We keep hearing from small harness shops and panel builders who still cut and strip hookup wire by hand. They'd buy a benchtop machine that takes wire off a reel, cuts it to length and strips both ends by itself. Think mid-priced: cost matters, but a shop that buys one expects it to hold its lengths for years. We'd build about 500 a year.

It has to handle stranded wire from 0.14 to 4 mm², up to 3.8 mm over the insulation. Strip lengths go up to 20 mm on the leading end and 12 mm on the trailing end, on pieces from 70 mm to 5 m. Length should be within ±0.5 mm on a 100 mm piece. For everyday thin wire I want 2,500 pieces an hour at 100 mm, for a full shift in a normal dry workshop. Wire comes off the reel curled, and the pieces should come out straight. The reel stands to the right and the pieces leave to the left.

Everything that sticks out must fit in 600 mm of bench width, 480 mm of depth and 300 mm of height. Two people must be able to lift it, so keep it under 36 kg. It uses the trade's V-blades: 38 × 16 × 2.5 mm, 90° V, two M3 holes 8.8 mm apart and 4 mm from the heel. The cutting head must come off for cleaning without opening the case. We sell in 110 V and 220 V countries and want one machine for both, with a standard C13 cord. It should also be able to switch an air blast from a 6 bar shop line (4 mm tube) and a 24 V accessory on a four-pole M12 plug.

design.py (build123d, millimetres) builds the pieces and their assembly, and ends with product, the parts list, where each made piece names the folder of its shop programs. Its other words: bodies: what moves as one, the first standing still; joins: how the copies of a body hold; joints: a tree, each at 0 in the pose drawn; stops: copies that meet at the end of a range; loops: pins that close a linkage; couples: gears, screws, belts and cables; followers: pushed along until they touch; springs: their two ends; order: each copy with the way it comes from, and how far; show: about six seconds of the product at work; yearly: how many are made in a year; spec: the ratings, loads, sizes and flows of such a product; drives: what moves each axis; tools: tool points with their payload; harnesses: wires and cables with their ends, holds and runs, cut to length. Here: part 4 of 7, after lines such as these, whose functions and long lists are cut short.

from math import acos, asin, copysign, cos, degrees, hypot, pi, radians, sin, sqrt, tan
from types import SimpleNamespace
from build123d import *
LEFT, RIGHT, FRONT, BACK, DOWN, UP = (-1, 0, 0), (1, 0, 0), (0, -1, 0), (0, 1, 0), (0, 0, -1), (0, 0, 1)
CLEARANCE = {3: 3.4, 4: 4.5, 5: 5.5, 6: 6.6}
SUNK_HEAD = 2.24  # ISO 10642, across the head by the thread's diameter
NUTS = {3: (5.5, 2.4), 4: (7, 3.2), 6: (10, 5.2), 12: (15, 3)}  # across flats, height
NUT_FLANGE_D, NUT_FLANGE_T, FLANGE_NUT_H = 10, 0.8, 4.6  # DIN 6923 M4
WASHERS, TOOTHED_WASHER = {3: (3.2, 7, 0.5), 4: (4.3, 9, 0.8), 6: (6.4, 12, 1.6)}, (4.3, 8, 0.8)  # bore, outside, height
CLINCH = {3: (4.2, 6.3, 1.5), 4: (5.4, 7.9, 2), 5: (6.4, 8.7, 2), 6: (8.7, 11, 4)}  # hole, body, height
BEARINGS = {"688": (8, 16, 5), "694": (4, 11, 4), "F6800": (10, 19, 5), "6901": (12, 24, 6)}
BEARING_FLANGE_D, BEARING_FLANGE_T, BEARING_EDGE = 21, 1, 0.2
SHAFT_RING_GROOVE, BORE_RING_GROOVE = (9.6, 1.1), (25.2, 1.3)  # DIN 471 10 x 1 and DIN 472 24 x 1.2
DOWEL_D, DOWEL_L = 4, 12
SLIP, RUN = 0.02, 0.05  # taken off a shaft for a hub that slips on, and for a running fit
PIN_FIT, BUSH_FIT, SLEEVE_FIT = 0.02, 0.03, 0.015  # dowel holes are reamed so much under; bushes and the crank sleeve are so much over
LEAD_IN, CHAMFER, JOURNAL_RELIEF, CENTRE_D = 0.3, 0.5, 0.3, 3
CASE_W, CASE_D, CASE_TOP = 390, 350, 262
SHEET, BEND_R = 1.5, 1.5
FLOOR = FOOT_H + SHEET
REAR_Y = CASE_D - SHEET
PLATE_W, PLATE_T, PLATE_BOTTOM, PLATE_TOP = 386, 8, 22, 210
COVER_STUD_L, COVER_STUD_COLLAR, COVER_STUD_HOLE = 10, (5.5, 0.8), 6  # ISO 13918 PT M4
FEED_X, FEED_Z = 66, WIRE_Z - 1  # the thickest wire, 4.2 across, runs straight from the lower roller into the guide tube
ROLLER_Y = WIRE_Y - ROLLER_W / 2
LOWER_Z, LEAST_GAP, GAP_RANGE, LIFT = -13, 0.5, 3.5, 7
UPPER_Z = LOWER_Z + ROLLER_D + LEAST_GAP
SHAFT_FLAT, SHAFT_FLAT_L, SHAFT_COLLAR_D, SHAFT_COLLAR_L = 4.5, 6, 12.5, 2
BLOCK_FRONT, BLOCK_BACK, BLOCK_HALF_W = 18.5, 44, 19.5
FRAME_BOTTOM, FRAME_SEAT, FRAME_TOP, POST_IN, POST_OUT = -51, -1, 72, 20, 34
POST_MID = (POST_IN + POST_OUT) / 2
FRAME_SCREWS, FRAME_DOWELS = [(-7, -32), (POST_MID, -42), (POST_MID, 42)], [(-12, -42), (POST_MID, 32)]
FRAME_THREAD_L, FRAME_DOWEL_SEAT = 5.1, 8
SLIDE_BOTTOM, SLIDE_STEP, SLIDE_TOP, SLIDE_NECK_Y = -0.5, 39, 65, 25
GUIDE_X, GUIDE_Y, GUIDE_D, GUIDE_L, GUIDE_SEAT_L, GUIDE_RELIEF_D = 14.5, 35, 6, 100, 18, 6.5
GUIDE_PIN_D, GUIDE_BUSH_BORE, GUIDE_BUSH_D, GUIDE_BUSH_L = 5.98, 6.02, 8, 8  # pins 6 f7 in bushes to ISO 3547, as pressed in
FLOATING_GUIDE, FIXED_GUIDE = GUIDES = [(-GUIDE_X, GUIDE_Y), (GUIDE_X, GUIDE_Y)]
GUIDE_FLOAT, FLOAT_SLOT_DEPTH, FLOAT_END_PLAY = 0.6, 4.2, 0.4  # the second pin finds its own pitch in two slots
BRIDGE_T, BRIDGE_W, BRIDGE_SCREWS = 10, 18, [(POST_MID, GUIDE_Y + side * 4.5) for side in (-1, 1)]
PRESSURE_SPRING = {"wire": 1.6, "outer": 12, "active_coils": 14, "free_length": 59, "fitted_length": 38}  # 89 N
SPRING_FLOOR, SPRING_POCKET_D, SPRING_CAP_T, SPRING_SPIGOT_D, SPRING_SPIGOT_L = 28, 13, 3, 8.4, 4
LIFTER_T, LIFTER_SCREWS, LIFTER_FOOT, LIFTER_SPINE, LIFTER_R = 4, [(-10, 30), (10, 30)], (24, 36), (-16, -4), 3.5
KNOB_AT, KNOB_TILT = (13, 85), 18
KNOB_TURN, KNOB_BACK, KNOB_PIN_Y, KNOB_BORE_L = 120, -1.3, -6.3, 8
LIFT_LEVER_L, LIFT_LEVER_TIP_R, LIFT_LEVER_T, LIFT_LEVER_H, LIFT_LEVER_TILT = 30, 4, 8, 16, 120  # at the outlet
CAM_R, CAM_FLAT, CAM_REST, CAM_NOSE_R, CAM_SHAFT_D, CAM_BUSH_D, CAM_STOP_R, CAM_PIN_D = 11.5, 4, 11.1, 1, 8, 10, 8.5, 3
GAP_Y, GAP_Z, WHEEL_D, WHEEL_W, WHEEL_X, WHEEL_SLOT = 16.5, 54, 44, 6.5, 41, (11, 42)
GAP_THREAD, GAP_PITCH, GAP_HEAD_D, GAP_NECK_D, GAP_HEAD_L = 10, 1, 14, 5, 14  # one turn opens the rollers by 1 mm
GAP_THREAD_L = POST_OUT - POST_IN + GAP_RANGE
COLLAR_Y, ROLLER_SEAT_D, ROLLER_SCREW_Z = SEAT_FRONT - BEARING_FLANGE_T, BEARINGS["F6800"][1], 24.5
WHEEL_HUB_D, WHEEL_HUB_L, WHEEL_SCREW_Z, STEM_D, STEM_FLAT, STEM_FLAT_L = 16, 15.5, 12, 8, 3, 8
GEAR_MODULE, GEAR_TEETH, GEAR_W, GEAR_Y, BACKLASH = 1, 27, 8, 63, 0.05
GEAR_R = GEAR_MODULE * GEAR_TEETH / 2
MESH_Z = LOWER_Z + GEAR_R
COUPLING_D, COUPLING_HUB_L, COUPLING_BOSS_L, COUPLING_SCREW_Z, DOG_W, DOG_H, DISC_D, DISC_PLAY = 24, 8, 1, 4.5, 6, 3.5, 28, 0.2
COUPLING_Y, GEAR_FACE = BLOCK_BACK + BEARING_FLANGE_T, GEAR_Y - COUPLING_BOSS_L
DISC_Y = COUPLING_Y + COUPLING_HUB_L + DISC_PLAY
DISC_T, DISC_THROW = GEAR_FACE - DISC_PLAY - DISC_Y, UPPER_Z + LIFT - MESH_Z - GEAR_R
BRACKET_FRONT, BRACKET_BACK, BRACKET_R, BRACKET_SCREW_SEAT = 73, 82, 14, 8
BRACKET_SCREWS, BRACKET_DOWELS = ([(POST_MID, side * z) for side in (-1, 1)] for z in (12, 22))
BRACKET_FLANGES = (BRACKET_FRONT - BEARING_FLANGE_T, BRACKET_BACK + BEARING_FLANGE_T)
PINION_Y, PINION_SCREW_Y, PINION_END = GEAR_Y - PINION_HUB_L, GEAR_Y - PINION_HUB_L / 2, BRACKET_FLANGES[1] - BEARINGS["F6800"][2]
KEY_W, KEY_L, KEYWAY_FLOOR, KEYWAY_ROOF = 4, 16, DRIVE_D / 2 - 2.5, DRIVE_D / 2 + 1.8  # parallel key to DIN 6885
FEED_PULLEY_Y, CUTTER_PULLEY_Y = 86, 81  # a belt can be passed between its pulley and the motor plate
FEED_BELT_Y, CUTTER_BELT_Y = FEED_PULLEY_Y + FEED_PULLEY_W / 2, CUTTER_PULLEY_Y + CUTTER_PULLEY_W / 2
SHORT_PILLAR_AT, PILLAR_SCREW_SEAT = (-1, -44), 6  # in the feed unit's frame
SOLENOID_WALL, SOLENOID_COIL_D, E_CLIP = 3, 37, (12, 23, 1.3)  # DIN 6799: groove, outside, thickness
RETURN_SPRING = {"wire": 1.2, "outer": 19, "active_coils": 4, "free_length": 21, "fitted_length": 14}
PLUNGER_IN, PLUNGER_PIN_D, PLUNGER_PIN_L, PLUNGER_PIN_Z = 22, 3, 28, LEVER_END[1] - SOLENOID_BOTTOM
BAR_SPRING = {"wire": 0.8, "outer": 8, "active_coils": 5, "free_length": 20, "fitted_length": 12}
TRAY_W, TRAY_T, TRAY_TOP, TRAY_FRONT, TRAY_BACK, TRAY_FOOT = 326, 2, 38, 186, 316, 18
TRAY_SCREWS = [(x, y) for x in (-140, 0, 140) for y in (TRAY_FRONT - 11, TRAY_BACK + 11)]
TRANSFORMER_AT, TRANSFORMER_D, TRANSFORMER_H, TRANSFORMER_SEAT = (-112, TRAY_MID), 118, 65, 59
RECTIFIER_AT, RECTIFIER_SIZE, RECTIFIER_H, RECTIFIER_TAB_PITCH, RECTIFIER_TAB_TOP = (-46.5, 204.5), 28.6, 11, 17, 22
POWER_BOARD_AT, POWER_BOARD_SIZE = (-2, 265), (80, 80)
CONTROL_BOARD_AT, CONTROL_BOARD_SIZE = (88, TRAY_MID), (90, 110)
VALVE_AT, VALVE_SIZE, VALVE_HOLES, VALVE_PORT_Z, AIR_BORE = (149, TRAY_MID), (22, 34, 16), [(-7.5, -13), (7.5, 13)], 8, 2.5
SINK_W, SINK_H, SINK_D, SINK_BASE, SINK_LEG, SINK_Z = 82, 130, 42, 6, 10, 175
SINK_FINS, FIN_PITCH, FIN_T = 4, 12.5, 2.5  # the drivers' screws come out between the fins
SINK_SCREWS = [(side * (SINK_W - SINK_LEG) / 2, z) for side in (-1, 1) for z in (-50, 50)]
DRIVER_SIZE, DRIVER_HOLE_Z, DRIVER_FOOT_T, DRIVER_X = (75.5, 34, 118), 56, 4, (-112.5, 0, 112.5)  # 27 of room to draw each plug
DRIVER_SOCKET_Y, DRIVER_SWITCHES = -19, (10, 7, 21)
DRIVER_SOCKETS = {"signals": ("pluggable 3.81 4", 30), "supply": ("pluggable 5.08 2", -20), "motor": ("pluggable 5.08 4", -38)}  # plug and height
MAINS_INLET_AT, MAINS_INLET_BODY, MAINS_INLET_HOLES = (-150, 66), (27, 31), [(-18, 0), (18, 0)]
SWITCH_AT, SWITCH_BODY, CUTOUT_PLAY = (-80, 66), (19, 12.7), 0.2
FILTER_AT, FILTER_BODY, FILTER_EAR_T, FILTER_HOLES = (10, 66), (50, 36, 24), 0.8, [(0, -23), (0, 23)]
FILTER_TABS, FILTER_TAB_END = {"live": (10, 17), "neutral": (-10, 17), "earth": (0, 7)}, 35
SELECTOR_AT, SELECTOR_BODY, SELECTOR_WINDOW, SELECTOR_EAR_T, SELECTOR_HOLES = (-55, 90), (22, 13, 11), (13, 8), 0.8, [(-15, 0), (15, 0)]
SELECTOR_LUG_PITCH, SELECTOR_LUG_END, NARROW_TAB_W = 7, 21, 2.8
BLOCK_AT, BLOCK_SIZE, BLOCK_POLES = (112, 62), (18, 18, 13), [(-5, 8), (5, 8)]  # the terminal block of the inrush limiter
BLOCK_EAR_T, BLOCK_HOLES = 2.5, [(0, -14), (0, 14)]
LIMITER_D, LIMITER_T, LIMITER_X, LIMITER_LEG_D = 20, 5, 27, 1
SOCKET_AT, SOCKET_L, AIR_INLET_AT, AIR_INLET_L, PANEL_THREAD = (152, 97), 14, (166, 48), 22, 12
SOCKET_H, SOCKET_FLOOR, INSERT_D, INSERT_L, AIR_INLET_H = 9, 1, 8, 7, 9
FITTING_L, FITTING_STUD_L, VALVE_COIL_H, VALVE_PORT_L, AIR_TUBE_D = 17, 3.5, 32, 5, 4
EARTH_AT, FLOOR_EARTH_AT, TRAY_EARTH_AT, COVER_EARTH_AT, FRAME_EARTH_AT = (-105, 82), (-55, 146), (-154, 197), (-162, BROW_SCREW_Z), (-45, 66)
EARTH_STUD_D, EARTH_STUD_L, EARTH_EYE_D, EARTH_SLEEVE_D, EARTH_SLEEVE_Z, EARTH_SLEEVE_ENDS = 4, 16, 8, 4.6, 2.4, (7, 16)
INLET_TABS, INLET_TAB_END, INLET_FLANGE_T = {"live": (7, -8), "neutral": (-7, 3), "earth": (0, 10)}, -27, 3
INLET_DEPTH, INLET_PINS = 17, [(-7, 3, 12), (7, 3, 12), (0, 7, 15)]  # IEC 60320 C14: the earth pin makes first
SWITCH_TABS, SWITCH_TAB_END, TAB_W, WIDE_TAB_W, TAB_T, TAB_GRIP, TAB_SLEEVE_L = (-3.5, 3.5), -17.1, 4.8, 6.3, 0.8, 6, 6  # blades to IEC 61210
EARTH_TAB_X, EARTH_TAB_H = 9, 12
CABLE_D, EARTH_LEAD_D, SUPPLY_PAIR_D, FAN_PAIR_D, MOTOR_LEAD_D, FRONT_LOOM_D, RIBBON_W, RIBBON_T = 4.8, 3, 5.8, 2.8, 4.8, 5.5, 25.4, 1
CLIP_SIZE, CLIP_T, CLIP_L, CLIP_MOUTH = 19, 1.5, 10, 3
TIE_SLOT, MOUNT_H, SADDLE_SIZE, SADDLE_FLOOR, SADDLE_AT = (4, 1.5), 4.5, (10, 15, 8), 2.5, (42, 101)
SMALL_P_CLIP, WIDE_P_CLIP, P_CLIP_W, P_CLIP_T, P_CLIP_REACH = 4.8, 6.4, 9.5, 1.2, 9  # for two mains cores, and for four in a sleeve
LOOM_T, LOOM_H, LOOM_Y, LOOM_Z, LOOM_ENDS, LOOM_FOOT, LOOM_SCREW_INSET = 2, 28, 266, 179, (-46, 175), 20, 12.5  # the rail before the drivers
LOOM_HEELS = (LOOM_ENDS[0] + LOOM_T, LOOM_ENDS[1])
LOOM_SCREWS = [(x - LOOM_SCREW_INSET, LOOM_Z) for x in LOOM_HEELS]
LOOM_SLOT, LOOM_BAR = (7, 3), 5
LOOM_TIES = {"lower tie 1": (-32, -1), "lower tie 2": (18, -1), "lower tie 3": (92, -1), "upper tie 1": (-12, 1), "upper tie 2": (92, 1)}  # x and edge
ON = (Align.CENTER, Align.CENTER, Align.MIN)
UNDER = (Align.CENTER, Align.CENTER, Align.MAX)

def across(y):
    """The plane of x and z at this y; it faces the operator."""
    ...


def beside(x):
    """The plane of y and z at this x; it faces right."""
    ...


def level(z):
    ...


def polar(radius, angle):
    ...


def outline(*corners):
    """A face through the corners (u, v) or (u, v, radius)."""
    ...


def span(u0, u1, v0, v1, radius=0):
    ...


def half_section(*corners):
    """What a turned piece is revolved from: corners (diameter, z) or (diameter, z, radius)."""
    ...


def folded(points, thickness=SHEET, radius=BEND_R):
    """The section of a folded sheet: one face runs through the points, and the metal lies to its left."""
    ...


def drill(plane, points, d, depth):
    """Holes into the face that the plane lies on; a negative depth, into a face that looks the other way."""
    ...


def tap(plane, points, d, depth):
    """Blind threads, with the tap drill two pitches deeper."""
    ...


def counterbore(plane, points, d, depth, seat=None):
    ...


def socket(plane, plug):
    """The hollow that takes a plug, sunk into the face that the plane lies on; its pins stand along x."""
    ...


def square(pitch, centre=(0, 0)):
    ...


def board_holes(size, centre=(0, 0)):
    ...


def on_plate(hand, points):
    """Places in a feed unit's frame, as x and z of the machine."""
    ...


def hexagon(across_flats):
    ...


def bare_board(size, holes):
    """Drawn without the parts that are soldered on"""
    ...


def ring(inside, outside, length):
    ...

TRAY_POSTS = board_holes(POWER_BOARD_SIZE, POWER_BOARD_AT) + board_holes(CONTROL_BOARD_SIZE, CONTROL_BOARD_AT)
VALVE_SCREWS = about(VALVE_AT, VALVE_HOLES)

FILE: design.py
def make_tray():
    under = TRAY_TOP - TRAY_T
    with BuildPart() as part:
        hat = [(TRAY_FRONT - TRAY_FOOT, FLOOR), (TRAY_FRONT + TRAY_T, FLOOR), (TRAY_FRONT + TRAY_T, under),
               (TRAY_BACK - TRAY_T, under), (TRAY_BACK - TRAY_T, FLOOR), (TRAY_BACK + TRAY_FOOT, FLOOR)]
        extrude(beside(0) * folded(hat, TRAY_T, TRAY_T), TRAY_W / 2, both=True)
        drill(level(FLOOR), TRAY_SCREWS, CLINCH[4][0], -TRAY_T)
        drill(level(TRAY_TOP), TRAY_POSTS + VALVE_SCREWS, CLINCH[3][0], TRAY_T)
        drill(level(TRAY_TOP), [TRANSFORMER_AT], CLINCH[6][0], TRAY_T)
        drill(level(TRAY_TOP), [RECTIFIER_AT], CLINCH[5][0], TRAY_T)
        drill(level(TRAY_TOP), [TRAY_EARTH_AT], EARTH_STUD_D, TRAY_T)
    return part.part


def make_transformer():
    """Toroid with a potted centre."""
    with BuildPart() as part:
        revolve(half_section((CLEARANCE[6], 0), (TRANSFORMER_D, 0, 12), (TRANSFORMER_D, TRANSFORMER_H, 14), (44, TRANSFORMER_H, 6),
                             (36, TRANSFORMER_SEAT), (CLEARANCE[6], TRANSFORMER_SEAT)))
    return part.part


def make_rectifier():
    """Bridge in a metal case, cooled by the tray."""
    with BuildPart() as part:
        with BuildSketch():
            RectangleRounded(RECTIFIER_SIZE, RECTIFIER_SIZE, 2.5)
        extrude(amount=RECTIFIER_H)
        with Locations(*square(RECTIFIER_TAB_PITCH)):
            Box(WIDE_TAB_W, TAB_T, RECTIFIER_TAB_TOP, align=ON)
        Hole(CLEARANCE[5] / 2)
    return part.part


def make_loom_rail():
    """Bridges the drivers. Supply pairs are tied along its lower edge, signal cables along its upper one"""
    (left, right), (left_toe, right_toe), sole = LOOM_ENDS, [x - LOOM_FOOT for x in LOOM_HEELS], REAR_Y - LOOM_T
    with BuildPart() as part:
        strap = [(left_toe, sole), (left, sole), (left, LOOM_Y), (right, LOOM_Y), (right, REAR_Y), (right_toe, REAR_Y)]
        extrude(folded(strap, LOOM_T, LOOM_T), LOOM_H / 2, both=True)
        with BuildSketch(across(LOOM_Y)):
            with Locations(*[(x, edge * ((LOOM_H - LOOM_SLOT[1]) / 2 - LOOM_BAR)) for x, edge in LOOM_TIES.values()]):
                SlotOverall(*LOOM_SLOT)
        extrude(amount=-LOOM_T, mode=Mode.SUBTRACT)
        drill(across(sole), [(x, 0) for x, _ in LOOM_SCREWS], CLINCH[4][0], LOOM_T)
    return part.part


def adhesive_pad(width=CLIP_SIZE):
    extrude(span(-CLIP_SIZE / 2, CLIP_SIZE / 2, -width / 2, width / 2, 2), CLIP_T)


def tie_tunnel(top):
    """The way for a tie under a bridge, along y."""
    with Locations((0, 0, top - CLIP_T)):
        Box(TIE_SLOT[0], CLIP_SIZE, TIE_SLOT[1], align=UNDER, mode=Mode.SUBTRACT)


def make_tie_mount():
    """Self-adhesive; the lead runs over it along x."""
    with BuildPart() as part:
        adhesive_pad()
        Box(CLIP_L, CLIP_L / 2, MOUNT_H, align=ON)
        tie_tunnel(MOUNT_H)
    return part.part


def make_tie_saddle():
    """Its screw lies under the tie; the lead runs over it along x."""
    height = SADDLE_SIZE[2]
    with BuildPart() as part:
        Box(*SADDLE_SIZE, align=ON)
        fillet(part.edges().filter_by(Axis.Z), 2)
        tie_tunnel(height)
        counterbore(level(height), [(0, 0)], 3, height, height - SADDLE_FLOOR)
    return part.part


def make_cable_clip():
    """Self-adhesive; the cable runs along x, and is pressed in through the mouth."""
    with BuildPart() as part:
        adhesive_pad()
        with BuildSketch(beside(0)):
            with Locations((0, CLIP_T + CABLE_D / 2)):
                Circle(CABLE_D / 2 + P_CLIP_T)
                Circle(CABLE_D / 2, mode=Mode.SUBTRACT)
                Rectangle(CLIP_MOUTH, CABLE_D, align=(Align.CENTER, Align.MIN), mode=Mode.SUBTRACT)
        extrude(amount=CLIP_L / 2, both=True)
    return part.part


def make_ribbon_clip():
    """Self-adhesive; the ribbon runs along x, and is slid under the tongue from the side."""
    half, gap = RIBBON_W / 2 + 1, CLIP_T + RIBBON_T + CUTOUT_PLAY
    with BuildPart() as part:
        adhesive_pad(2 * (half + CLIP_T))
        extrude(beside(0) * folded([(-half, 0), (-half, gap), (half, gap)], CLIP_T, CHAMFER), CLIP_L / 2, both=True)
    return part.part


def make_p_clip(d):
    """Screwed shut round mains cores; about its screw, with the cores along x."""
    eye = (P_CLIP_REACH, d / 2 + P_CLIP_T)
    with BuildPart() as part:
        with BuildSketch():
            Circle(P_CLIP_W / 2)
            add(span(-P_CLIP_W / 2, P_CLIP_W / 2, 0, P_CLIP_REACH))
        extrude(amount=2 * P_CLIP_T)
        with BuildSketch(beside(0)):
            with Locations(eye):
                Circle(eye[1])
        extrude(amount=P_CLIP_W / 2, both=True)
        drill(beside(P_CLIP_W / 2), [eye], d, P_CLIP_W)
        Hole(CLEARANCE[3] / 2)
    return part.part


def make_power_board():
    """Reservoir and fuse for 35 V, three outlets for the drivers, converter for 24 V. Its plated holes bond 0 V to the earthed tray."""
    return bare_board(POWER_BOARD_SIZE, board_holes(POWER_BOARD_SIZE))


def make_control_board():
    """Converter for 5 V, processor, buzzer, step and direction outputs, switches for solenoid, valve and accessory socket."""
    return bare_board(CONTROL_BOARD_SIZE, board_holes(CONTROL_BOARD_SIZE))


def make_heat_sink():
    """Extrusion, one to each driver. With the rear cover its fins make a flue under the vents."""
    with BuildPart() as part:
        with BuildSketch():
            add(span(-SINK_W / 2, SINK_W / 2, -SINK_D, 0))
            add(span(SINK_LEG - SINK_W / 2, SINK_W / 2 - SINK_LEG, SINK_BASE - SINK_D, 0), mode=Mode.SUBTRACT)
            with Locations((0, -SINK_D / 2)), GridLocations(FIN_PITCH, 0, SINK_FINS, 1):
                Rectangle(FIN_T, SINK_D - 4)
        extrude(amount=SINK_H / 2, both=True)
        tap(across(0), SINK_SCREWS, 4, -10)
        drill(across(-SINK_D), [(0, side * DRIVER_HOLE_Z) for side in (-1, 1)], 4, SINK_BASE)
    return part.part


def make_driver():
    """Stepper drive; y = 0 lies on the heat sink. Sockets for signals above, for power and motor below; setting switches between."""
    width, depth, height = DRIVER_SIZE
    with BuildPart() as part:
        extrude(across(0) * span(-width / 2, width / 2, -height / 2 - 1, height / 2 + 1), DRIVER_FOOT_T)
        extrude(across(0) * span(-width / 2, width / 2, 8 - height / 2, height / 2 - 8, 2), depth)
        with Locations((width / 2, DRIVER_SOCKET_Y, 0)):
            Box(*DRIVER_SWITCHES)
        for plug, z in DRIVER_SOCKETS.values():
            socket(Plane((width / 2, DRIVER_SOCKET_Y, z), DOWN, RIGHT), plug)
        with BuildSketch(across(-depth)):
            with GridLocations(5, height - 36, 11, 2):
                SlotOverall(12, 2, rotation=90)
        extrude(amount=-1, mode=Mode.SUBTRACT)
        drill(across(0), [(0, side * DRIVER_HOLE_Z) for side in (-1, 1)], CLEARANCE[4], -DRIVER_FOOT_T)
    return part.part


def make_mains_filter():
    """z = 0 lies on the cover. Line and earth come to -x, the load leaves at +x."""
    with BuildPart() as part:
        Box(*FILTER_BODY, align=ON)
        fillet(part.edges().filter_by(Axis.Z) + part.edges().group_by(Axis.Z)[-1], 2)
        with BuildSketch():
            SlotCenterPoint((0, 0), FILTER_HOLES[1], 8)
        extrude(amount=FILTER_EAR_T)
        for name, place in FILTER_TABS.items():
            with BuildSketch(beside(-FILTER_TAB_END)):
                with Locations(place):
                    Rectangle(WIDE_TAB_W, TAB_T)
            extrude(amount=FILTER_TAB_END * (1 if name == "earth" else 2))
        drill(level(FILTER_EAR_T), FILTER_HOLES, CLEARANCE[3], FILTER_EAR_T)
    return part.part


def make_voltage_selector():
    """Two-pole slide switch, set with a screwdriver; z = 0 lies on the inside of the cover. Drawn in one piece with its slider"""
    with BuildPart() as part:
        Box(*SELECTOR_BODY, align=ON)
        with BuildSketch():
            SlotCenterPoint((0, 0), SELECTOR_HOLES[1], 8)
        extrude(amount=SELECTOR_EAR_T)
        Box(*SELECTOR_WINDOW, SHEET, align=UNDER)
        with Locations((-SELECTOR_WINDOW[0] / 4, 0)):
            Box(1.2, SELECTOR_WINDOW[1], SHEET, align=UNDER, mode=Mode.SUBTRACT)
        with GridLocations(SELECTOR_LUG_PITCH, SELECTOR_LUG_PITCH, 3, 2):
            Box(TAB_T, NARROW_TAB_W, SELECTOR_LUG_END, align=ON)
        drill(level(SELECTOR_EAR_T), SELECTOR_HOLES, CLEARANCE[3], SELECTOR_EAR_T)
    return part.part


def make_terminal_block():
    """z = 0 lies on the cover. Leads come to -x, the limiter's legs to +x; a blade opens the springs from above."""
    length, _, height = BLOCK_SIZE
    with BuildPart() as part:
        Box(*BLOCK_SIZE, align=ON)
        fillet(part.edges().filter_by(Axis.Z), 1)
        with BuildSketch():
            SlotCenterPoint((0, 0), BLOCK_HOLES[1], 8)
        extrude(amount=BLOCK_EAR_T)
        drill(level(BLOCK_EAR_T), BLOCK_HOLES, CLEARANCE[3], BLOCK_EAR_T)
        drill(beside(-length / 2), BLOCK_POLES, 3.4, -TAB_SLEEVE_L)
        drill(beside(length / 2), BLOCK_POLES, LIMITER_LEG_D, TAB_SLEEVE_L)
        drill(level(height), [(side * length / 4, y) for side in (-1, 1) for y, _ in BLOCK_POLES], 2.5, 2)
    return part.part


def make_inrush_limiter():
    """Thermistor disc on two legs, drawn in the frame of its terminal block."""
    tips = BLOCK_SIZE[0] / 2 - TAB_SLEEVE_L
    with BuildPart() as part:
        with Locations((LIMITER_X, 0, BLOCK_POLES[0][1])):
            Cylinder(LIMITER_D / 2, LIMITER_T)
        fillet(part.edges().filter_by(GeomType.CIRCLE), 1.5)
        with BuildSketch(beside(tips)):
            with Locations(*BLOCK_POLES):
                Circle(LIMITER_LEG_D / 2)
        extrude(amount=LIMITER_X - tips)
    return part.part


def make_mains_inlet():
    """IEC 60320 C14 with a drawer for a 5 x 20 fuse; z = 0 is the outside of the cover."""
    with BuildPart() as part:
        with BuildSketch():
            RectangleRounded(44, 34, 4)
        extrude(amount=INLET_FLANGE_T)
        Box(*MAINS_INLET_BODY, 19, align=UNDER)
        mouth = outline((-12.2, -3.2), (12.2, -3.2), (12.2, 8), (7, 13.2), (-7, 13.2), (-12.2, 8))
        extrude(level(INLET_FLANGE_T) * mouth, -INLET_DEPTH, mode=Mode.SUBTRACT)
        for x, y, length in INLET_PINS:
            with Locations((x, y, INLET_FLANGE_T - INLET_DEPTH)):
                Box(2, 4, length, align=ON)
        extrude(level(INLET_FLANGE_T) * span(-12, 12, -14, -5, 1), 1)
        with Locations(*[(x, y, INLET_TAB_END) for x, y in INLET_TABS.values()]):
            Box(TAB_W, TAB_T, 9, align=ON)
        drill(level(INLET_FLANGE_T), MAINS_INLET_HOLES, CLEARANCE[3], INLET_FLANGE_T)
    return part.part


def make_main_switch():
    """Snap-in rocker switch, drawn in one piece with its rocker"""
    with BuildPart() as part:
        Box(21, 15, 2, align=ON)
        Box(*SWITCH_BODY, 11, align=UNDER)
        extrude(across(0) * outline((-8.3, 2), (8.3, 2), (8.3, 5.1), (-8.3, 3.1)), 5, both=True)
        for side in (-1, 1):
            extrude(across(0) * outline((side * 9.5, -SHEET), (side * 10.1, -SHEET), (side * 9.5, -7)), 3, both=True)
        with Locations(*[(x, 0, SWITCH_TAB_END) for x in SWITCH_TABS]):
            Box(TAB_T, TAB_W, 7, align=ON)
    return part.part


def make_accessory_socket():
    """Four-pole female M12 to IEC 61076-2-101, so that no pin carries 24 V."""
    front = SOCKET_FLOOR + INSERT_L
    with BuildPart() as part:
        shell = [(0, -SOCKET_L), (9, -SOCKET_L), (9, -10), (PANEL_THREAD, -10), (PANEL_THREAD, 0), (15, 0), (15, SOCKET_H), (PANEL_THREAD, SOCKET_H)]
        revolve(half_section(*shell, (PANEL_THREAD, SOCKET_FLOOR), (INSERT_D, SOCKET_FLOOR), (INSERT_D, front), (0, front)))
        drill(level(front), [polar(2.5, 45 + 90 * k) for k in range(4)], 1.1, INSERT_L)
        drill(level(front), [(0, INSERT_D / 2)], 1.8, INSERT_L)
    return part.part


def make_air_inlet():
    """Push-in bulkhead union for 4 mm tube, M12 x 1."""
    with BuildPart() as part:
        extrude(hexagon(14), 5)
        revolve(half_section((0, -AIR_INLET_L), (9.5, -AIR_INLET_L), (9.5, -19), (PANEL_THREAD, -19), (PANEL_THREAD, 0), (9.5, 0),
                             (9.5, AIR_INLET_H), (0, AIR_INLET_H)))
        Hole(1.5)
        drill(level(AIR_INLET_H), [(0, 0)], AIR_TUBE_D, 14.5)
        drill(level(-AIR_INLET_L), [(0, 0)], AIR_TUBE_D, -14.5)
    return part.part


def make_air_valve():
    """Shut until its coil is on. The poppet is left out, so the passage is drawn open"""
    width, length, height = VALVE_SIZE
    with BuildPart() as part:
        Box(width, length, height, align=ON)
        with BuildSketch(level(height)):
            RectangleRounded(20, 18, 3)
        extrude(amount=VALVE_COIL_H)
        drill(level(height), VALVE_HOLES, CLEARANCE[3], height)
        drill(across(-length / 2), [(0, VALVE_PORT_Z)], AIR_BORE, length)
        for side in (-1, 1):
            drill(across(side * length / 2), [(0, VALVE_PORT_Z)], 5, -side * VALVE_PORT_L)
    return part.part


def make_air_fitting():
    """Push-in for 4 mm tube, M5 stud."""
    with BuildPart() as part:
        extrude(hexagon(9), 6)
        revolve(half_section((0, -FITTING_STUD_L), (5, -FITTING_STUD_L), (5, 0), (8.8, 0), (8.8, 13), (6.5, 13), (6.5, 15), (9, 15),
                             (9, FITTING_L), (0, FITTING_L)))
        Hole(AIR_BORE / 2)
        drill(level(FITTING_L), [(0, 0)], AIR_TUBE_D, 14)
    return part.part


# ---------------------------------------------------------------- standard parts


def shank(d, length):
    return [(0, -length), (0.76 * d, -length), (d, 0.12 * d - length)]


def make_screw(standard, d, length):
    """ISO4762 cap, ISO7380 button, ISO10642 countersunk, ISO7045 pan head or ISO4026 set screw."""
    with BuildPart() as part:
        if standard == "ISO4762":
            head, top, key = {3: 5.5, 4: 7, 5: 8.5, 6: 10}[d], d, {3: 2.5, 4: 3, 5: 4, 6: 5}[d]
            revolve(half_section(*shank(d, length), (d, 0), (head, 0), (head, 0.9 * d), (head - 0.2 * d, d), (0, d)))
        elif standard == "ISO7380":
            head, top, key = 1.9 * d, 0.55 * d, {3: 2, 4: 2.5}[d]
            revolve(half_section(*shank(d, length), (d, 0), (head, 0), (head, 0.1 * d), (1.3 * d, top, 0.6 * d), (0, top)))
        elif standard == "ISO10642":
            top, key = 0, {3: 2, 4: 2.5}[d]
            revolve(half_section(*shank(d, length), (d, (1 - SUNK_HEAD) * d / 2), (SUNK_HEAD * d, 0), (0, 0)))
        elif standard == "ISO7045":
            (head, top), key = {3: (5.6, 2.4), 4: (8, 3.1), 5: (9.5, 3.7)}[d], 0
            revolve(half_section(*shank(d, length), (d, 0), (head, 0), (head, top, 0.55 * top), (0, top)))
        else:
            top, key = 0, d / 2
            revolve(half_section(*shank(d, length), (d, 0), (0, 0)))
        with BuildSketch(level(top)):
            if key:
                add(hexagon(key))
            else:
                Rectangle(0.9 * d, 0.2 * d)
                Rectangle(0.2 * d, 0.9 * d)
        extrude(amount=-0.45 * d, mode=Mode.SUBTRACT)
    return part.part


def make_nut(d):
    flats, height = NUTS[d]
    with BuildPart() as part:
        extrude(hexagon(flats), height)
        revolve(half_section((d, 0), (flats, 0), (1.2 * flats, 0.06 * flats), (1.2 * flats, height - 0.06 * flats), (flats, height), (d, height)),
                mode=Mode.INTERSECT)
    return part.part


def make_lock_nut():
    """M4, with a nylon insert."""
    height = NUTS[4][1]
    with BuildPart() as part:
        add(make_nut(4))
        revolve(half_section((4, height), (6.6, height), (6.6, 5, 0.5), (4, 5)))
    return part.part


def make_flange_nut():
    neck = FLANGE_NUT_H - NUTS[4][1]
    with BuildPart() as part:
        revolve(half_section((4, 0), (NUT_FLANGE_D, 0), (NUT_FLANGE_D, NUT_FLANGE_T), (4, neck + NUT_FLANGE_T)))
        with Locations((0, 0, neck)):
            add(make_nut(4))
    return part.part


def make_clinch_nut(d):
    hole, body, height = CLINCH[d]
    with BuildPart() as part:
        revolve(half_section((d, -0.9), (hole, -0.9), (hole, 0), (body, 0), (body, height), (d, height)))
    return part.part


def make_dowel(d, length):
    with BuildPart() as part:
        Cylinder(d / 2, length, align=ON)
        chamfer(part.edges().filter_by(GeomType.CIRCLE), d / 10)
    return part.part


def make_spring_pin():
    """ISO 8752, as fitted."""
    with BuildPart() as part:
        add(make_dowel(PLUNGER_PIN_D, PLUNGER_PIN_L))
        Hole(0.9)
        Box(PLUNGER_PIN_D, 0.3, PLUNGER_PIN_L, align=(Align.MIN, Align.CENTER, Align.MIN), mode=Mode.SUBTRACT)
    return part.part


def make_bush(inside, outside, length):
    with BuildPart() as part:
        Cylinder((outside + BUSH_FIT) / 2, length, align=ON)
        chamfer(part.edges().filter_by(GeomType.CIRCLE), BEARING_EDGE)
        Hole(inside / 2)
        chamfer(part.edges(Select.LAST).filter_by(GeomType.CIRCLE), CHAMFER)
    return part.part


def make_cover_stud():
    d, height = COVER_STUD_COLLAR
    with BuildPart() as part:
        revolve(half_section(*shank(4, height + COVER_STUD_L), (4, -height), (d, -height), (d, 0), (0, 0)))
    return part.part


def make_earth_stud():
    with BuildPart() as part:
        Cylinder(EARTH_STUD_D / 2, EARTH_STUD_L, align=ON)
        chamfer(part.edges().sort_by(Axis.Z)[-1], 0.45)
    return part.part


def make_earth_tag():
    """Ring terminal; its sleeve stands on the tongue, along +x."""
    start, end = EARTH_SLEEVE_ENDS
    with BuildPart() as part:
        with BuildSketch():
            Circle(EARTH_EYE_D / 2)
            add(span(0, end - TAB_SLEEVE_L, -2, 2))
        extrude(amount=TAB_T)
        with BuildSketch(beside(start)):
            with Locations((0, EARTH_SLEEVE_Z)):
                Circle(EARTH_SLEEVE_D / 2)
        extrude(amount=end - start)
        drill(beside(end), [(0, EARTH_SLEEVE_Z)], 3.4, TAB_SLEEVE_L)
        Hole(TOOTHED_WASHER[0] / 2)
    return part.part


def make_earth_tab():
    """Blade of 6.3 to IEC 61210, bent up beside its eye."""
    with BuildPart() as part:
        extrude(across(0) * folded([(0, 0), (EARTH_TAB_X, 0), (EARTH_TAB_X, EARTH_TAB_H)], TAB_T, TAB_T), WIDE_TAB_W / 2, both=True)
        Cylinder(EARTH_EYE_D / 2, TAB_T, align=ON)
        Hole(TOOTHED_WASHER[0] / 2)
    return part.part


def make_toothed_washer():
    """DIN 6798 A for M4, as squeezed."""
    with BuildPart() as part:
        with BuildSketch():
            Circle(TOOTHED_WASHER[1] / 2)
            with PolarLocations(TOOTHED_WASHER[1] / 2, 11):
                Rectangle(1.8, 0.5, mode=Mode.SUBTRACT)
        extrude(amount=TOOTHED_WASHER[2])
        Hole(TOOTHED_WASHER[0] / 2)
    return part.part


def ring_split(number):
    inside, outside, _ = BEARINGS[number]
    return inside + 0.32 * (outside - inside)


def make_inner_ring(number):
    inside, _, width = BEARINGS[number]
    with BuildPart() as part:
        Cylinder(ring_split(number) / 2, width, align=ON)
        Hole(inside / 2)
        chamfer(part.edges(Select.LAST).filter_by(GeomType.CIRCLE), BEARING_EDGE)
    return part.part


def make_outer_ring(number):
    """With its shields, which stand back from the faces; a flange is at z = 0."""
    _, outside, width = BEARINGS[number]
    inside, land = ring_split(number) + RUN, outside - 0.3 * (outside - ring_split(number))
    with BuildPart() as part:
        revolve(half_section((inside, 0.3), (land, 0.3), (land, 0), (outside, 0), (outside, width), (land, width), (land, width - 0.3), (inside, width - 0.3)))
        chamfer(part.edges().filter_by(GeomType.CIRCLE).group_by(SortBy.RADIUS)[-1], BEARING_EDGE)
        if number.startswith("F"):
            revolve(half_section((land, 0), (BEARING_FLANGE_D, 0), (BEARING_FLANGE_D, BEARING_FLANGE_T), (land, BEARING_FLANGE_T)))
    return part.part


def make_circlip():
    """DIN 471, 10 x 1."""
    with BuildPart() as part:
        with BuildSketch():
            Circle(6.3)
            with Locations((6.3, -2), (6.3, 2)):
                Circle(1.6)
                Circle(0.7, mode=Mode.SUBTRACT)
            Circle(4.8, mode=Mode.SUBTRACT)
            add(span(0, 9, -0.6, 0.6), mode=Mode.SUBTRACT)
        extrude(amount=1)
    return part.part


def make_bore_circlip():
    """DIN 472, 24 x 1.2."""
    r = BORE_RING_GROOVE[0] / 2
    with BuildPart() as part:
        with BuildSketch():
            Circle(r)
            with Locations((0.5, 0)):
                Circle(r - 2.1, mode=Mode.SUBTRACT)
            add(span(0, r, -4, 4), mode=Mode.SUBTRACT)
            with Locations(polar(r - 2.6, -28), polar(r - 2.6, 28)):
                Circle(1.9)
                Circle(1, mode=Mode.SUBTRACT)
        extrude(amount=1.2)
    return part.part


def make_e_clip():
    """DIN 6799."""
    groove, outside, thickness = E_CLIP
    with BuildPart() as part:
        with BuildSketch():
            Circle(outside / 2)
            Circle(groove / 2, mode=Mode.SUBTRACT)
            Rectangle(outside, 0.87 * groove, align=(Align.MIN, Align.CENTER), mode=Mode.SUBTRACT)
        extrude(amount=thickness)
    return part.part


def make_key():
    with BuildPart() as part:
        with BuildSketch():
            SlotOverall(KEY_L, KEY_W)
        extrude(amount=KEY_W)
    return part.part


def coil_spring(sizes):
    return ring(sizes["outer"] - 2 * sizes["wire"], sizes["outer"], sizes["fitted_length"])


def make_pressure_spring():
    return coil_spring(PRESSURE_SPRING)


def make_return_spring():
    return coil_spring(RETURN_SPRING)


def make_bar_spring():
    return coil_spring(BAR_SPRING)


# ---------------------------------------------------------------- where each copy goes, module by module, in the order of assembly

PLACES, BODIES = {}, {"frame": []}
JOINS, JOINTS, STOPS, LOOPS, COUPLES, FOLLOWERS, SPRINGS, DRIVES = [], [], [], [], [], [], [], []
CAP, BUTTON, SUNK, PAN, SET = "ISO4762", "ISO7380", "ISO10642", "ISO7045", "ISO4026"
SCREW_NAMES = {CAP: "Cap screw", BUTTON: "Button screw", SUNK: "Countersunk screw", PAN: "Pan screw", SET: "Set screw"}
# the sizes that sit in what turns or strikes
PATCHED = {SET: [(4, 5), (4, 6), (4, 10), (5, 8)], CAP: [(3, 8), (3, 12), (4, 12), (4, 25), (5, 20)], BUTTON: [(3, 8)], SUNK: [(4, 12), (4, 16)]}
STANDARD_PARTS, EARTH_ENDS, HOLDERS, STAGES = {}, {}, {}, {}


def pose(origin, z_way, x_way=None):
    return Plane(origin=origin, x_dir=x_way, z_dir=z_way).location


def clock(angle):
    """A direction in the plane of the front plate."""
    return cos(radians(angle)), 0, sin(radians(angle))


def at_y(y, points):
    return [(x, y, z) for x, z in points]


def at_z(z, points):
    return [(x, y, z) for x, y in points]


def put(piece, *places, body=None):
    """Places copies of a piece, and gives their names."""
    known = PLACES.setdefault(piece, [])
    names = [f"{piece}-{len(known) + k + 1}" for k in range(len(places))]
    known.extend(places)
    if body:
        BODIES.setdefault(body, []).extend(names)
    return names


def joined(names, host, how):
    JOINS.extend([name, host[0], how] for name in names)
    return names


def step(names, way=None, travel=40):
    return {"put": names, "from": tuple(way), "travel": travel} if way else {"put": names}


def unit(name, steps, way, travel):
    """Steps that are done aside, and the step that brings the result in."""
    return [{"group": name, "steps": steps}, step(["@" + name], way, travel)]

def screws(standard, d, length, points, way, body=None, travel=None, bright=False):
    piece = f"{SCREW_NAMES[standard]} M{d}x{length}"
    patch = " with locking patch DIN 267-28" * ((d, length) in PATCHED.get(standard, ()))
    STANDARD_PARTS[piece] = {"bought": f"{standard} M{d}x{length}{patch}", "finish": "zinc steel" if bright or standard == PAN else "blackened steel"}
    return step(put(piece, *[pose(p, way) for p in points], body=body), way, travel or length + 2)


def nuts(d, points, way, locking=False):
    piece, standard = (f"Lock nut M{d}", "ISO10511") if locking else (f"Nut M{d}", "ISO4032")
    STANDARD_PARTS[piece] = {"bought": f"{standard} M{d}", "finish": "zinc steel"}
    return step(put(piece, *[pose(p, way) for p in points]), way, 15)


def washers(d, points, way):
    STANDARD_PARTS[f"Washer M{d}"] = {"bought": f"ISO7089 M{d}", "finish": "zinc steel"}
    return step(put(f"Washer M{d}", *[pose(p, way) for p in points]), way, 15)


def clinch_nuts(d, points, way, sheet):
    STANDARD_PARTS[f"Clinch nut M{d}"] = {"bought": f"CLINCH M{d}", "finish": "zinc steel"}
    return step(joined(put(f"Clinch nut M{d}", *[pose(p, way) for p in points]), sheet, "press"), way, 5)


def standoffs(length, points, way, sheet):
    STANDARD_PARTS[f"Standoff M3x{length}"] = {"bought": f"STANDOFF M3x{length}", "finish": "zinc steel"}
    return step(joined(put(f"Standoff M3x{length}", *[pose(p, way) for p in points]), sheet, "press"), -Vector(way), length + 2)


def dowels(d, length, points, way, host, body=None):
    STANDARD_PARTS[f"Dowel {d}x{length}"] = {"bought": f"ISO2338 {d}x{length} hardened to ISO 8734"}
    return joined(put(f"Dowel {d}x{length}", *[pose(p, way) for p in points], body=body), host, "press")


def bearing(number, point, housing, housing_body, shaft, shaft_body, way=BACK):
    """Both rings of a bearing that runs this way from the point; each is pressed to the piece given for it."""
    name = {"694": "ball bearing 694ZZ 4 x 11 x 4", "F6800": "flanged ball bearing F6800ZZ 10 x 19 x 5"}.get(number, f"BEARING {number}")
    rings = []
    for which, seat, body in (("outer", housing, housing_body), ("inner", shaft, shaft_body)):
        STANDARD_PARTS[f"Bearing {number} {which}"] = {"bought": name, "material": "bearing steel 100Cr6"}
        names = put(f"Bearing {number} {which}", pose(point, way), body=body)
        rings += joined(names, seat, "press") if seat else names
    return rings


def with_bearing(body, shaft, point, travel, housing_body=None, number="F6800", way=FRONT):
    """A shaft takes its front bearing on the press, by the inner ring, and slides into its housing with it."""
    steps = [step(shaft), step(bearing(number, point, None, housing_body, shaft, body), BACK, travel)]
    return unit(f"{body} shaft with bearing {number}", steps, way, travel)


def hub_screw(centre, way, flat, length, body, travel=None):
    """An M4 set screw whose tip stands on a shaft."""
    return screws(SET, 4, length, [Vector(centre) + Vector(way) * (flat + length)], way, body, travel)


def joint(name, kind, at, axis, on="frame", **more):
    """Each joint moves the body of its own name."""
    JOINTS.append({"name": name, "type": kind, "on": on, "moves": name, "at": at, "axis": axis, **more})


def stop(name, value, first, second):
    STOPS.append({"joint": name, "at": value, "between": [first[0], second[0]]})


def spring(names, first_body, start, second_body, sizes):
    """An upright coil spring."""
    SPRINGS.append({"copy": names[0], "from": [first_body, start], "to": [second_body, (*start[:2], start[2] + sizes["fitted_length"])]})
    return names


def stage(name, last):
    """Names a step after which wiring is laid or plugged."""
    STAGES[name] = last["put"][-1]
    return last


def earth_tags(host, face, way, leads):
    """The steps for a toothed washer on the bare metal and a ring terminal for each lead, and the place of what clamps them."""
    steps, seat = [step(put("Toothed washer", pose(face, way)), way, 20)], Vector(face) + Vector(way) * TOOTHED_WASHER[2]
    for name, run in leads.items():
        place = Plane(seat, run, way)
        tag, mouth = put("Earth tag", place.location), place.from_local_coords((EARTH_SLEEVE_ENDS[1], 0, EARTH_SLEEVE_Z))
        steps.append(step(tag, way, 20))
        EARTH_ENDS[name] = {"on": host[0], "drawn": tag[0], "by": "ring M4", "at": tuple(mouth), "out": run, "row": way}
        seat += Vector(way) * TAB_T
    return steps, seat


def earth_stud(sheet, outside, way):
    return step(joined(put("Earth stud", pose(outside, way)), sheet, "press"), -Vector(way), 20)


def earth_stack(stud, face, way, leads):
    """Terminals under a nut of their own."""
    tags, top = earth_tags(stud, face, way, leads)
    return [*tags, nuts(EARTH_STUD_D, [top], way)]


def stack_height(leads):
    return TOOTHED_WASHER[2] + len(leads) * TAB_T + NUTS[EARTH_STUD_D][1]


def earth_point(sheet, outside, way, leads, thickness=SHEET):
    """A clinched stud with its first terminals."""
    stud = earth_stud(sheet, outside, way)
    return [stud, *earth_stack(stud["put"], Vector(outside) + Vector(way) * thickness, way, leads)]


def star(angles):
    return {f"base to {part}": (*polar(1, angle), 0) for part, angle in angles.items()}


def holder(piece, name, seat):
    """Places a clip or mount whose lead runs along x of its seat."""
    names = put(piece, seat.location)
    HOLDERS[name] = names[0], seat
    return names


def stuck(piece, name, place, host):
    return step(joined(holder(piece, name, Plane(*place)), host, "glue"), place[2], 20)


def p_clips(seats):
    """Each is bent round its cores, and bolted through the sheet from outside."""
    names = [holder("P clip" if d == WIDE_P_CLIP else "Small P clip", name, seat)[0] for name, (seat, d) in seats.items()]
    faces = [seat for seat, _ in seats.values()]
    way = faces[0].z_dir
    return [step(names, way, 20), screws(PAN, 3, 8, [face.offset(-SHEET).origin for face in faces], -way),
            nuts(3, [face.offset(2 * P_CLIP_T).origin for face in faces], way)]


FRONT_PLATE = put("Front plate", Pos())
SIDES = {1: "inlet", -1: "outlet"}
LOWER_FLATS, UPPER_FLATS = clock(270 + 3 * 360 / GEAR_TEETH), LEFT  # the roller shafts stand so that a key reaches their set screws
INLET_ENDS = {name: (MAINS_INLET_AT[0] - x, CASE_D + INLET_TAB_END, MAINS_INLET_AT[1] + z) for name, (x, z) in INLET_TABS.items()}
SWITCH_ENDS = [(SWITCH_AT[0] + x, CASE_D + SWITCH_TAB_END, SWITCH_AT[1]) for x in SWITCH_TABS]
LINE_ENDS = {name: (FILTER_AT[0] - FILTER_TAB_END, REAR_Y - out, FILTER_AT[1] + z) for name, (z, out) in FILTER_TABS.items()}
LOAD_ENDS = {name: (FILTER_AT[0] + FILTER_TAB_END, *LINE_ENDS[name][1:]) for name in ("live", "neutral")}
SELECTOR_ENDS = {(column, row): (SELECTOR_AT[0] + column * SELECTOR_LUG_PITCH, REAR_Y - SELECTOR_LUG_END, SELECTOR_AT[1] + row * SELECTOR_LUG_PITCH / 2)
                 for column in (-1, 0, 1) for row in (-1, 1)}
RECTIFIER_ENDS = at_z(TRAY_TOP + RECTIFIER_TAB_TOP, square(RECTIFIER_TAB_PITCH, RECTIFIER_AT))


def lift_knob(hand):
    side = SIDES[hand]
    body = f"{side} knob"
    [(x, z)] = on_plate(hand, [KNOB_AT])
    dial = joined(put(f"{side.title()} dial", Pos(hand * FEED_X, 0, FEED_Z)), FRONT_PLATE, "glue")
    bush = joined(put("Cam bush", pose((x, 0, z), BACK)), FRONT_PLATE, "press")
    cam = put("Lift cam", pose((x, 0, z), BACK, UP), body=body)
    stop_pin = dowels(CAM_PIN_D, 12, [(x, PLATE_T - 3, z - CAM_STOP_R)], BACK, cam, body)
    wave = put("Wave spring", pose((x, 0, z), FRONT))
    piece, tilt = ("Lift knob", KNOB_TILT) if hand > 0 else ("Lift lever", LIFT_LEVER_TILT)
    knob = put(piece, pose((x, KNOB_BACK, z), FRONT, clock(-tilt)), body=body)
    cross_pin = joined(dowels(CAM_PIN_D, 20, [(x, KNOB_PIN_Y, z - 10)], UP, cam, body), knob, "press")
    joint(body, "hinge", (x, PLATE_T / 2, z), BACK, range=[0, KNOB_TURN], holds_by=wave + knob)
    stop(body, 0, stop_pin, FRONT_PLATE)
    stop(body, KNOB_TURN, stop_pin, FRONT_PLATE)
    return [step(bush, BACK), step(dial, FRONT), *unit(f"{side} cam", [step(cam), step(stop_pin, FRONT, 12)], BACK, 40),
            step(wave, FRONT), step(knob, FRONT), step(cross_pin, DOWN, 25)]


def roller_drive(hand, frame):
    """Both shafts of a feed unit, with the gears and the coupling between them."""
    side = SIDES[hand]
    feed, geared, floating, upper, lift = (f"{side} {name}" for name in ("feed", "gear", "coupling", "upper roller", "lift"))
    (front, back), gear_z = BRACKET_FLANGES, MESH_Z + GEAR_R

    def at(y, z, x=0):
        return hand * (FEED_X + x), y, FEED_Z + z

    lower_shaft, pinion = (put(piece, pose(at(0, LOWER_Z), BACK, LOWER_FLATS), body=feed) for piece in ("Lower shaft", "Roller pinion"))
    upper_shaft = put("Upper shaft", pose(at(0, UPPER_Z), BACK, UPPER_FLATS), body=upper)
    gear = put("Coupling gear", pose(at(0, gear_z), BACK, DOWN), body=geared)
    disc = put("Coupling disc", pose(at(DISC_Y, UPPER_Z), BACK, RIGHT), body=floating)
    bracket = put("Gear bracket", Pos(at(0, MESH_Z)) * Rot(0, 180 * (hand < 0), 0))
    gearbox = [step(bracket), *with_bearing(geared, gear, at(front, gear_z), 40),
               step(bearing("F6800", at(back, gear_z), None, None, gear, geared, FRONT), BACK),
               step(joined(put("Circlip", pose(at(back + RUN, gear_z), BACK, UP), body=geared), gear, "snap"), BACK, 15)]
    joint(feed, "hinge", at(GUIDE_Y, LOWER_Z), FRONT)
    joint(geared, "hinge", at((front + back) / 2, gear_z), FRONT)
    joint(upper, "hinge", at(GUIDE_Y, UPPER_Z), FRONT, on=lift)
    joint(floating, "slide", at(DISC_Y + DOG_H / 2, UPPER_Z, COUPLING_D / 3), RIGHT, on=upper, range=[-DISC_THROW, DISC_THROW])
    LOOPS.append({"between": [floating, geared], "at": at(GEAR_FACE - DOG_H / 2, gear_z), "axis": FRONT, "type": "slot", "along": UP})
    COUPLES.extend([{"follows": geared, "drive": feed, "ratio": -1, "between": gear + pinion},
                    {"follows": upper, "drive": geared, "ratio": 1, "between": disc + gear}])
    return [*with_bearing(feed, lower_shaft, at(COLLAR_Y, LOWER_Z), 110), *with_bearing(upper, upper_shaft, at(COLLAR_Y, UPPER_Z), 60, lift),
            step(bearing("F6800", at(COUPLING_Y, UPPER_Z), None, lift, None, upper, FRONT), BACK),
            step(put("Coupling hub", pose(at(COUPLING_Y, UPPER_Z), BACK, UPPER_FLATS), body=upper), BACK),
            hub_screw(at(COUPLING_Y + COUPLING_SCREW_Z, UPPER_Z), UPPER_FLATS, SHAFT_FLAT, 6, upper), step(disc, BACK),
            step(pinion, BACK, 60), hub_screw(at(PINION_SCREW_Y, LOWER_Z), LOWER_FLATS, SHAFT_FLAT, 5, feed),
            step(dowels(DOWEL_D, DOWEL_L, [at(BLOCK_BACK - FRAME_DOWEL_SEAT, MESH_Z + z, x) for x, z in BRACKET_DOWELS], BACK, frame), BACK, 15),
            *unit(f"{side} gear bracket", gearbox, BACK, 70),
            screws(CAP, 4, 40, [at(BRACKET_BACK - BRACKET_SCREW_SEAT, MESH_Z + z, x) for x, z in BRACKET_SCREWS], BACK, travel=55),
            step(bearing("F6800", at(back, LOWER_Z), None, None, None, feed, FRONT), BACK)]


def feed_unit(hand):
    side, number = SIDES[hand], 1 if hand > 0 else 2
    feed, upper, lift, gap = (f"{side} {name}" for name in ("feed", "upper roller", "lift", "gap"))
    outward, inward = (hand, 0, 0), (-hand, 0, 0)

    def at(x, y, z):
        return hand * (FEED_X + x), y, FEED_Z + z

    frame = put(f"{side.title()} frame", Pos(at(0, 0, 0)))
    slide = put("Roller slide", Pos(at(0, 0, 0)), body=lift)
    hook = put(f"{side.title()} lifter", Pos(at(0, 0, 0)) if hand > 0 else Pos(at(0, 2 * GAP_Y, 0)) * Rot(0, 0, 180), body=lift)
    steps = [step(frame), step(dowels(DOWEL_D, DOWEL_L, [at(x, PLATE_T + FRAME_DOWEL_SEAT, z) for x, z in FRAME_DOWELS], FRONT, frame), FRONT, 15),
             step(joined(put("Guide pin", pose(at(*FIXED_GUIDE, FRAME_TOP + BRIDGE_T), DOWN)), frame, "press"), UP, 30)]
    bushes = [step(joined(put("Guide bush", *[Pos(at(x, y, z)) for x, y in GUIDES], body=lift), slide, "press"), way, 12)
              for z, way in ((SLIDE_BOTTOM, DOWN), (SLIDE_TOP - GUIDE_BUSH_L, UP))]
    steps += [*unit(f"{side} slide", [step(slide), *bushes], UP, 100),
              step(put("Floating pin", Pos(at(*FLOATING_GUIDE, FRAME_SEAT - FLOAT_SLOT_DEPTH))), UP, 80)]

    # gap screw, thumbwheel and lifter
    head = POST_IN - GAP_RANGE * (hand < 0)
    gap_screw = put("Gap screw", pose(at(head, GAP_Y, GAP_Z), outward, BACK), body=gap)
    wheel = put("Gap wheel", pose(at(head + GAP_THREAD_L, GAP_Y, GAP_Z), outward, BACK), body=gap)
    drag = put("Drag screw", Pos(at(POST_MID, GAP_Y, GAP_Z + GAP_THREAD / 2 + 12)))
    steps += [step(gap_screw, inward, 60), step(wheel, outward), hub_screw(at(head + GAP_THREAD_L + WHEEL_SCREW_Z, GAP_Y, GAP_Z), BACK, STEM_FLAT, 5, gap),
              step(drag, UP, 16), step(hook, FRONT), screws(CAP, 4, 12, [at(x, BLOCK_FRONT - LIFTER_T, z) for x, z in LIFTER_SCREWS], FRONT, lift)]
    gap_turn = 360 * GAP_RANGE / GAP_PITCH
    joint(gap, "screw", at(POST_MID, GAP_Y, GAP_Z), LEFT, pitch=GAP_PITCH, range=[0, gap_turn], holds_by=drag + gap_screw)
    stop(gap, 0, gap_screw if hand > 0 else wheel, frame)
    stop(gap, gap_turn, wheel if hand > 0 else gap_screw, frame)
    joint(lift, "slide", at(0, GUIDE_Y, SPRING_FLOOR), UP, range=[0, LIFT])
    FOLLOWERS.append({"joint": lift, "between": [hook[0], gap_screw[0], f"Lift cam-{number}"], "toward": -1})

    # pressure spring under its screw
    seat, cap_z = at(0, GUIDE_Y, SPRING_FLOOR), SPRING_FLOOR + PRESSURE_SPRING["fitted_length"]
    steps += [*roller_drive(hand, frame), step(spring(put("Pressure spring", Pos(seat)), lift, seat, "frame", PRESSURE_SPRING), UP, 60),
              step(put("Spring cap", Pos(at(0, GUIDE_Y, cap_z))), UP),
              step(put("Spring bridge", Pos(at(0, 0, FRAME_TOP + BRIDGE_T / 2)) * Rot(0, 180 * (hand < 0), 0)), UP),
              screws(CAP, 4, 20, [at(x, y, FRAME_TOP + BRIDGE_T) for x, y in BRIDGE_SCREWS], UP),
              screws(SET, 6, 25, [at(0, GUIDE_Y, cap_z + SPRING_CAP_T + 25)], UP), nuts(6, [at(0, GUIDE_Y, FRAME_TOP + BRIDGE_T)], UP)]

    # the foot of the motor plate; rollers and pulley go on when the unit is in place
    x, z = SHORT_PILLAR_AT
    steps += [step(put("Short pillar", pose(at(x, BLOCK_BACK, z), BACK)), BACK), screws(CAP, 5, 40, [at(x, PLATE_T + PILLAR_SCREW_SEAT, z)], FRONT, travel=50)]
    steps = [*unit(f"{side} feed unit", steps, BACK, 80), screws(CAP, 4, 40, [at(x, BLOCK_BACK, z) for x, z in FRAME_SCREWS], BACK, travel=55)]
    for body, z, way in ((feed, LOWER_Z, LOWER_FLATS), (upper, UPPER_Z, UPPER_FLATS)):
        steps += [step(put("Feed roller", pose(at(0, ROLLER_Y, z), BACK, way), body=body), FRONT),
                  hub_screw(at(0, ROLLER_Y + ROLLER_SCREW_Z, z), way, SHAFT_FLAT, 6, body)]
    return [*steps, step(put("Pulley spacer", pose(at(0, BRACKET_FLANGES[1], LOWER_Z), BACK), body=feed), BACK),
            step(put("Feed pulley", pose(at(0, FEED_PULLEY_Y, LOWER_Z), BACK, LOWER_FLATS), body=feed), BACK),
            hub_screw(at(0, FEED_BELT_Y, LOWER_Z), LOWER_FLATS, SHAFT_FLAT, 10, feed, 20)]
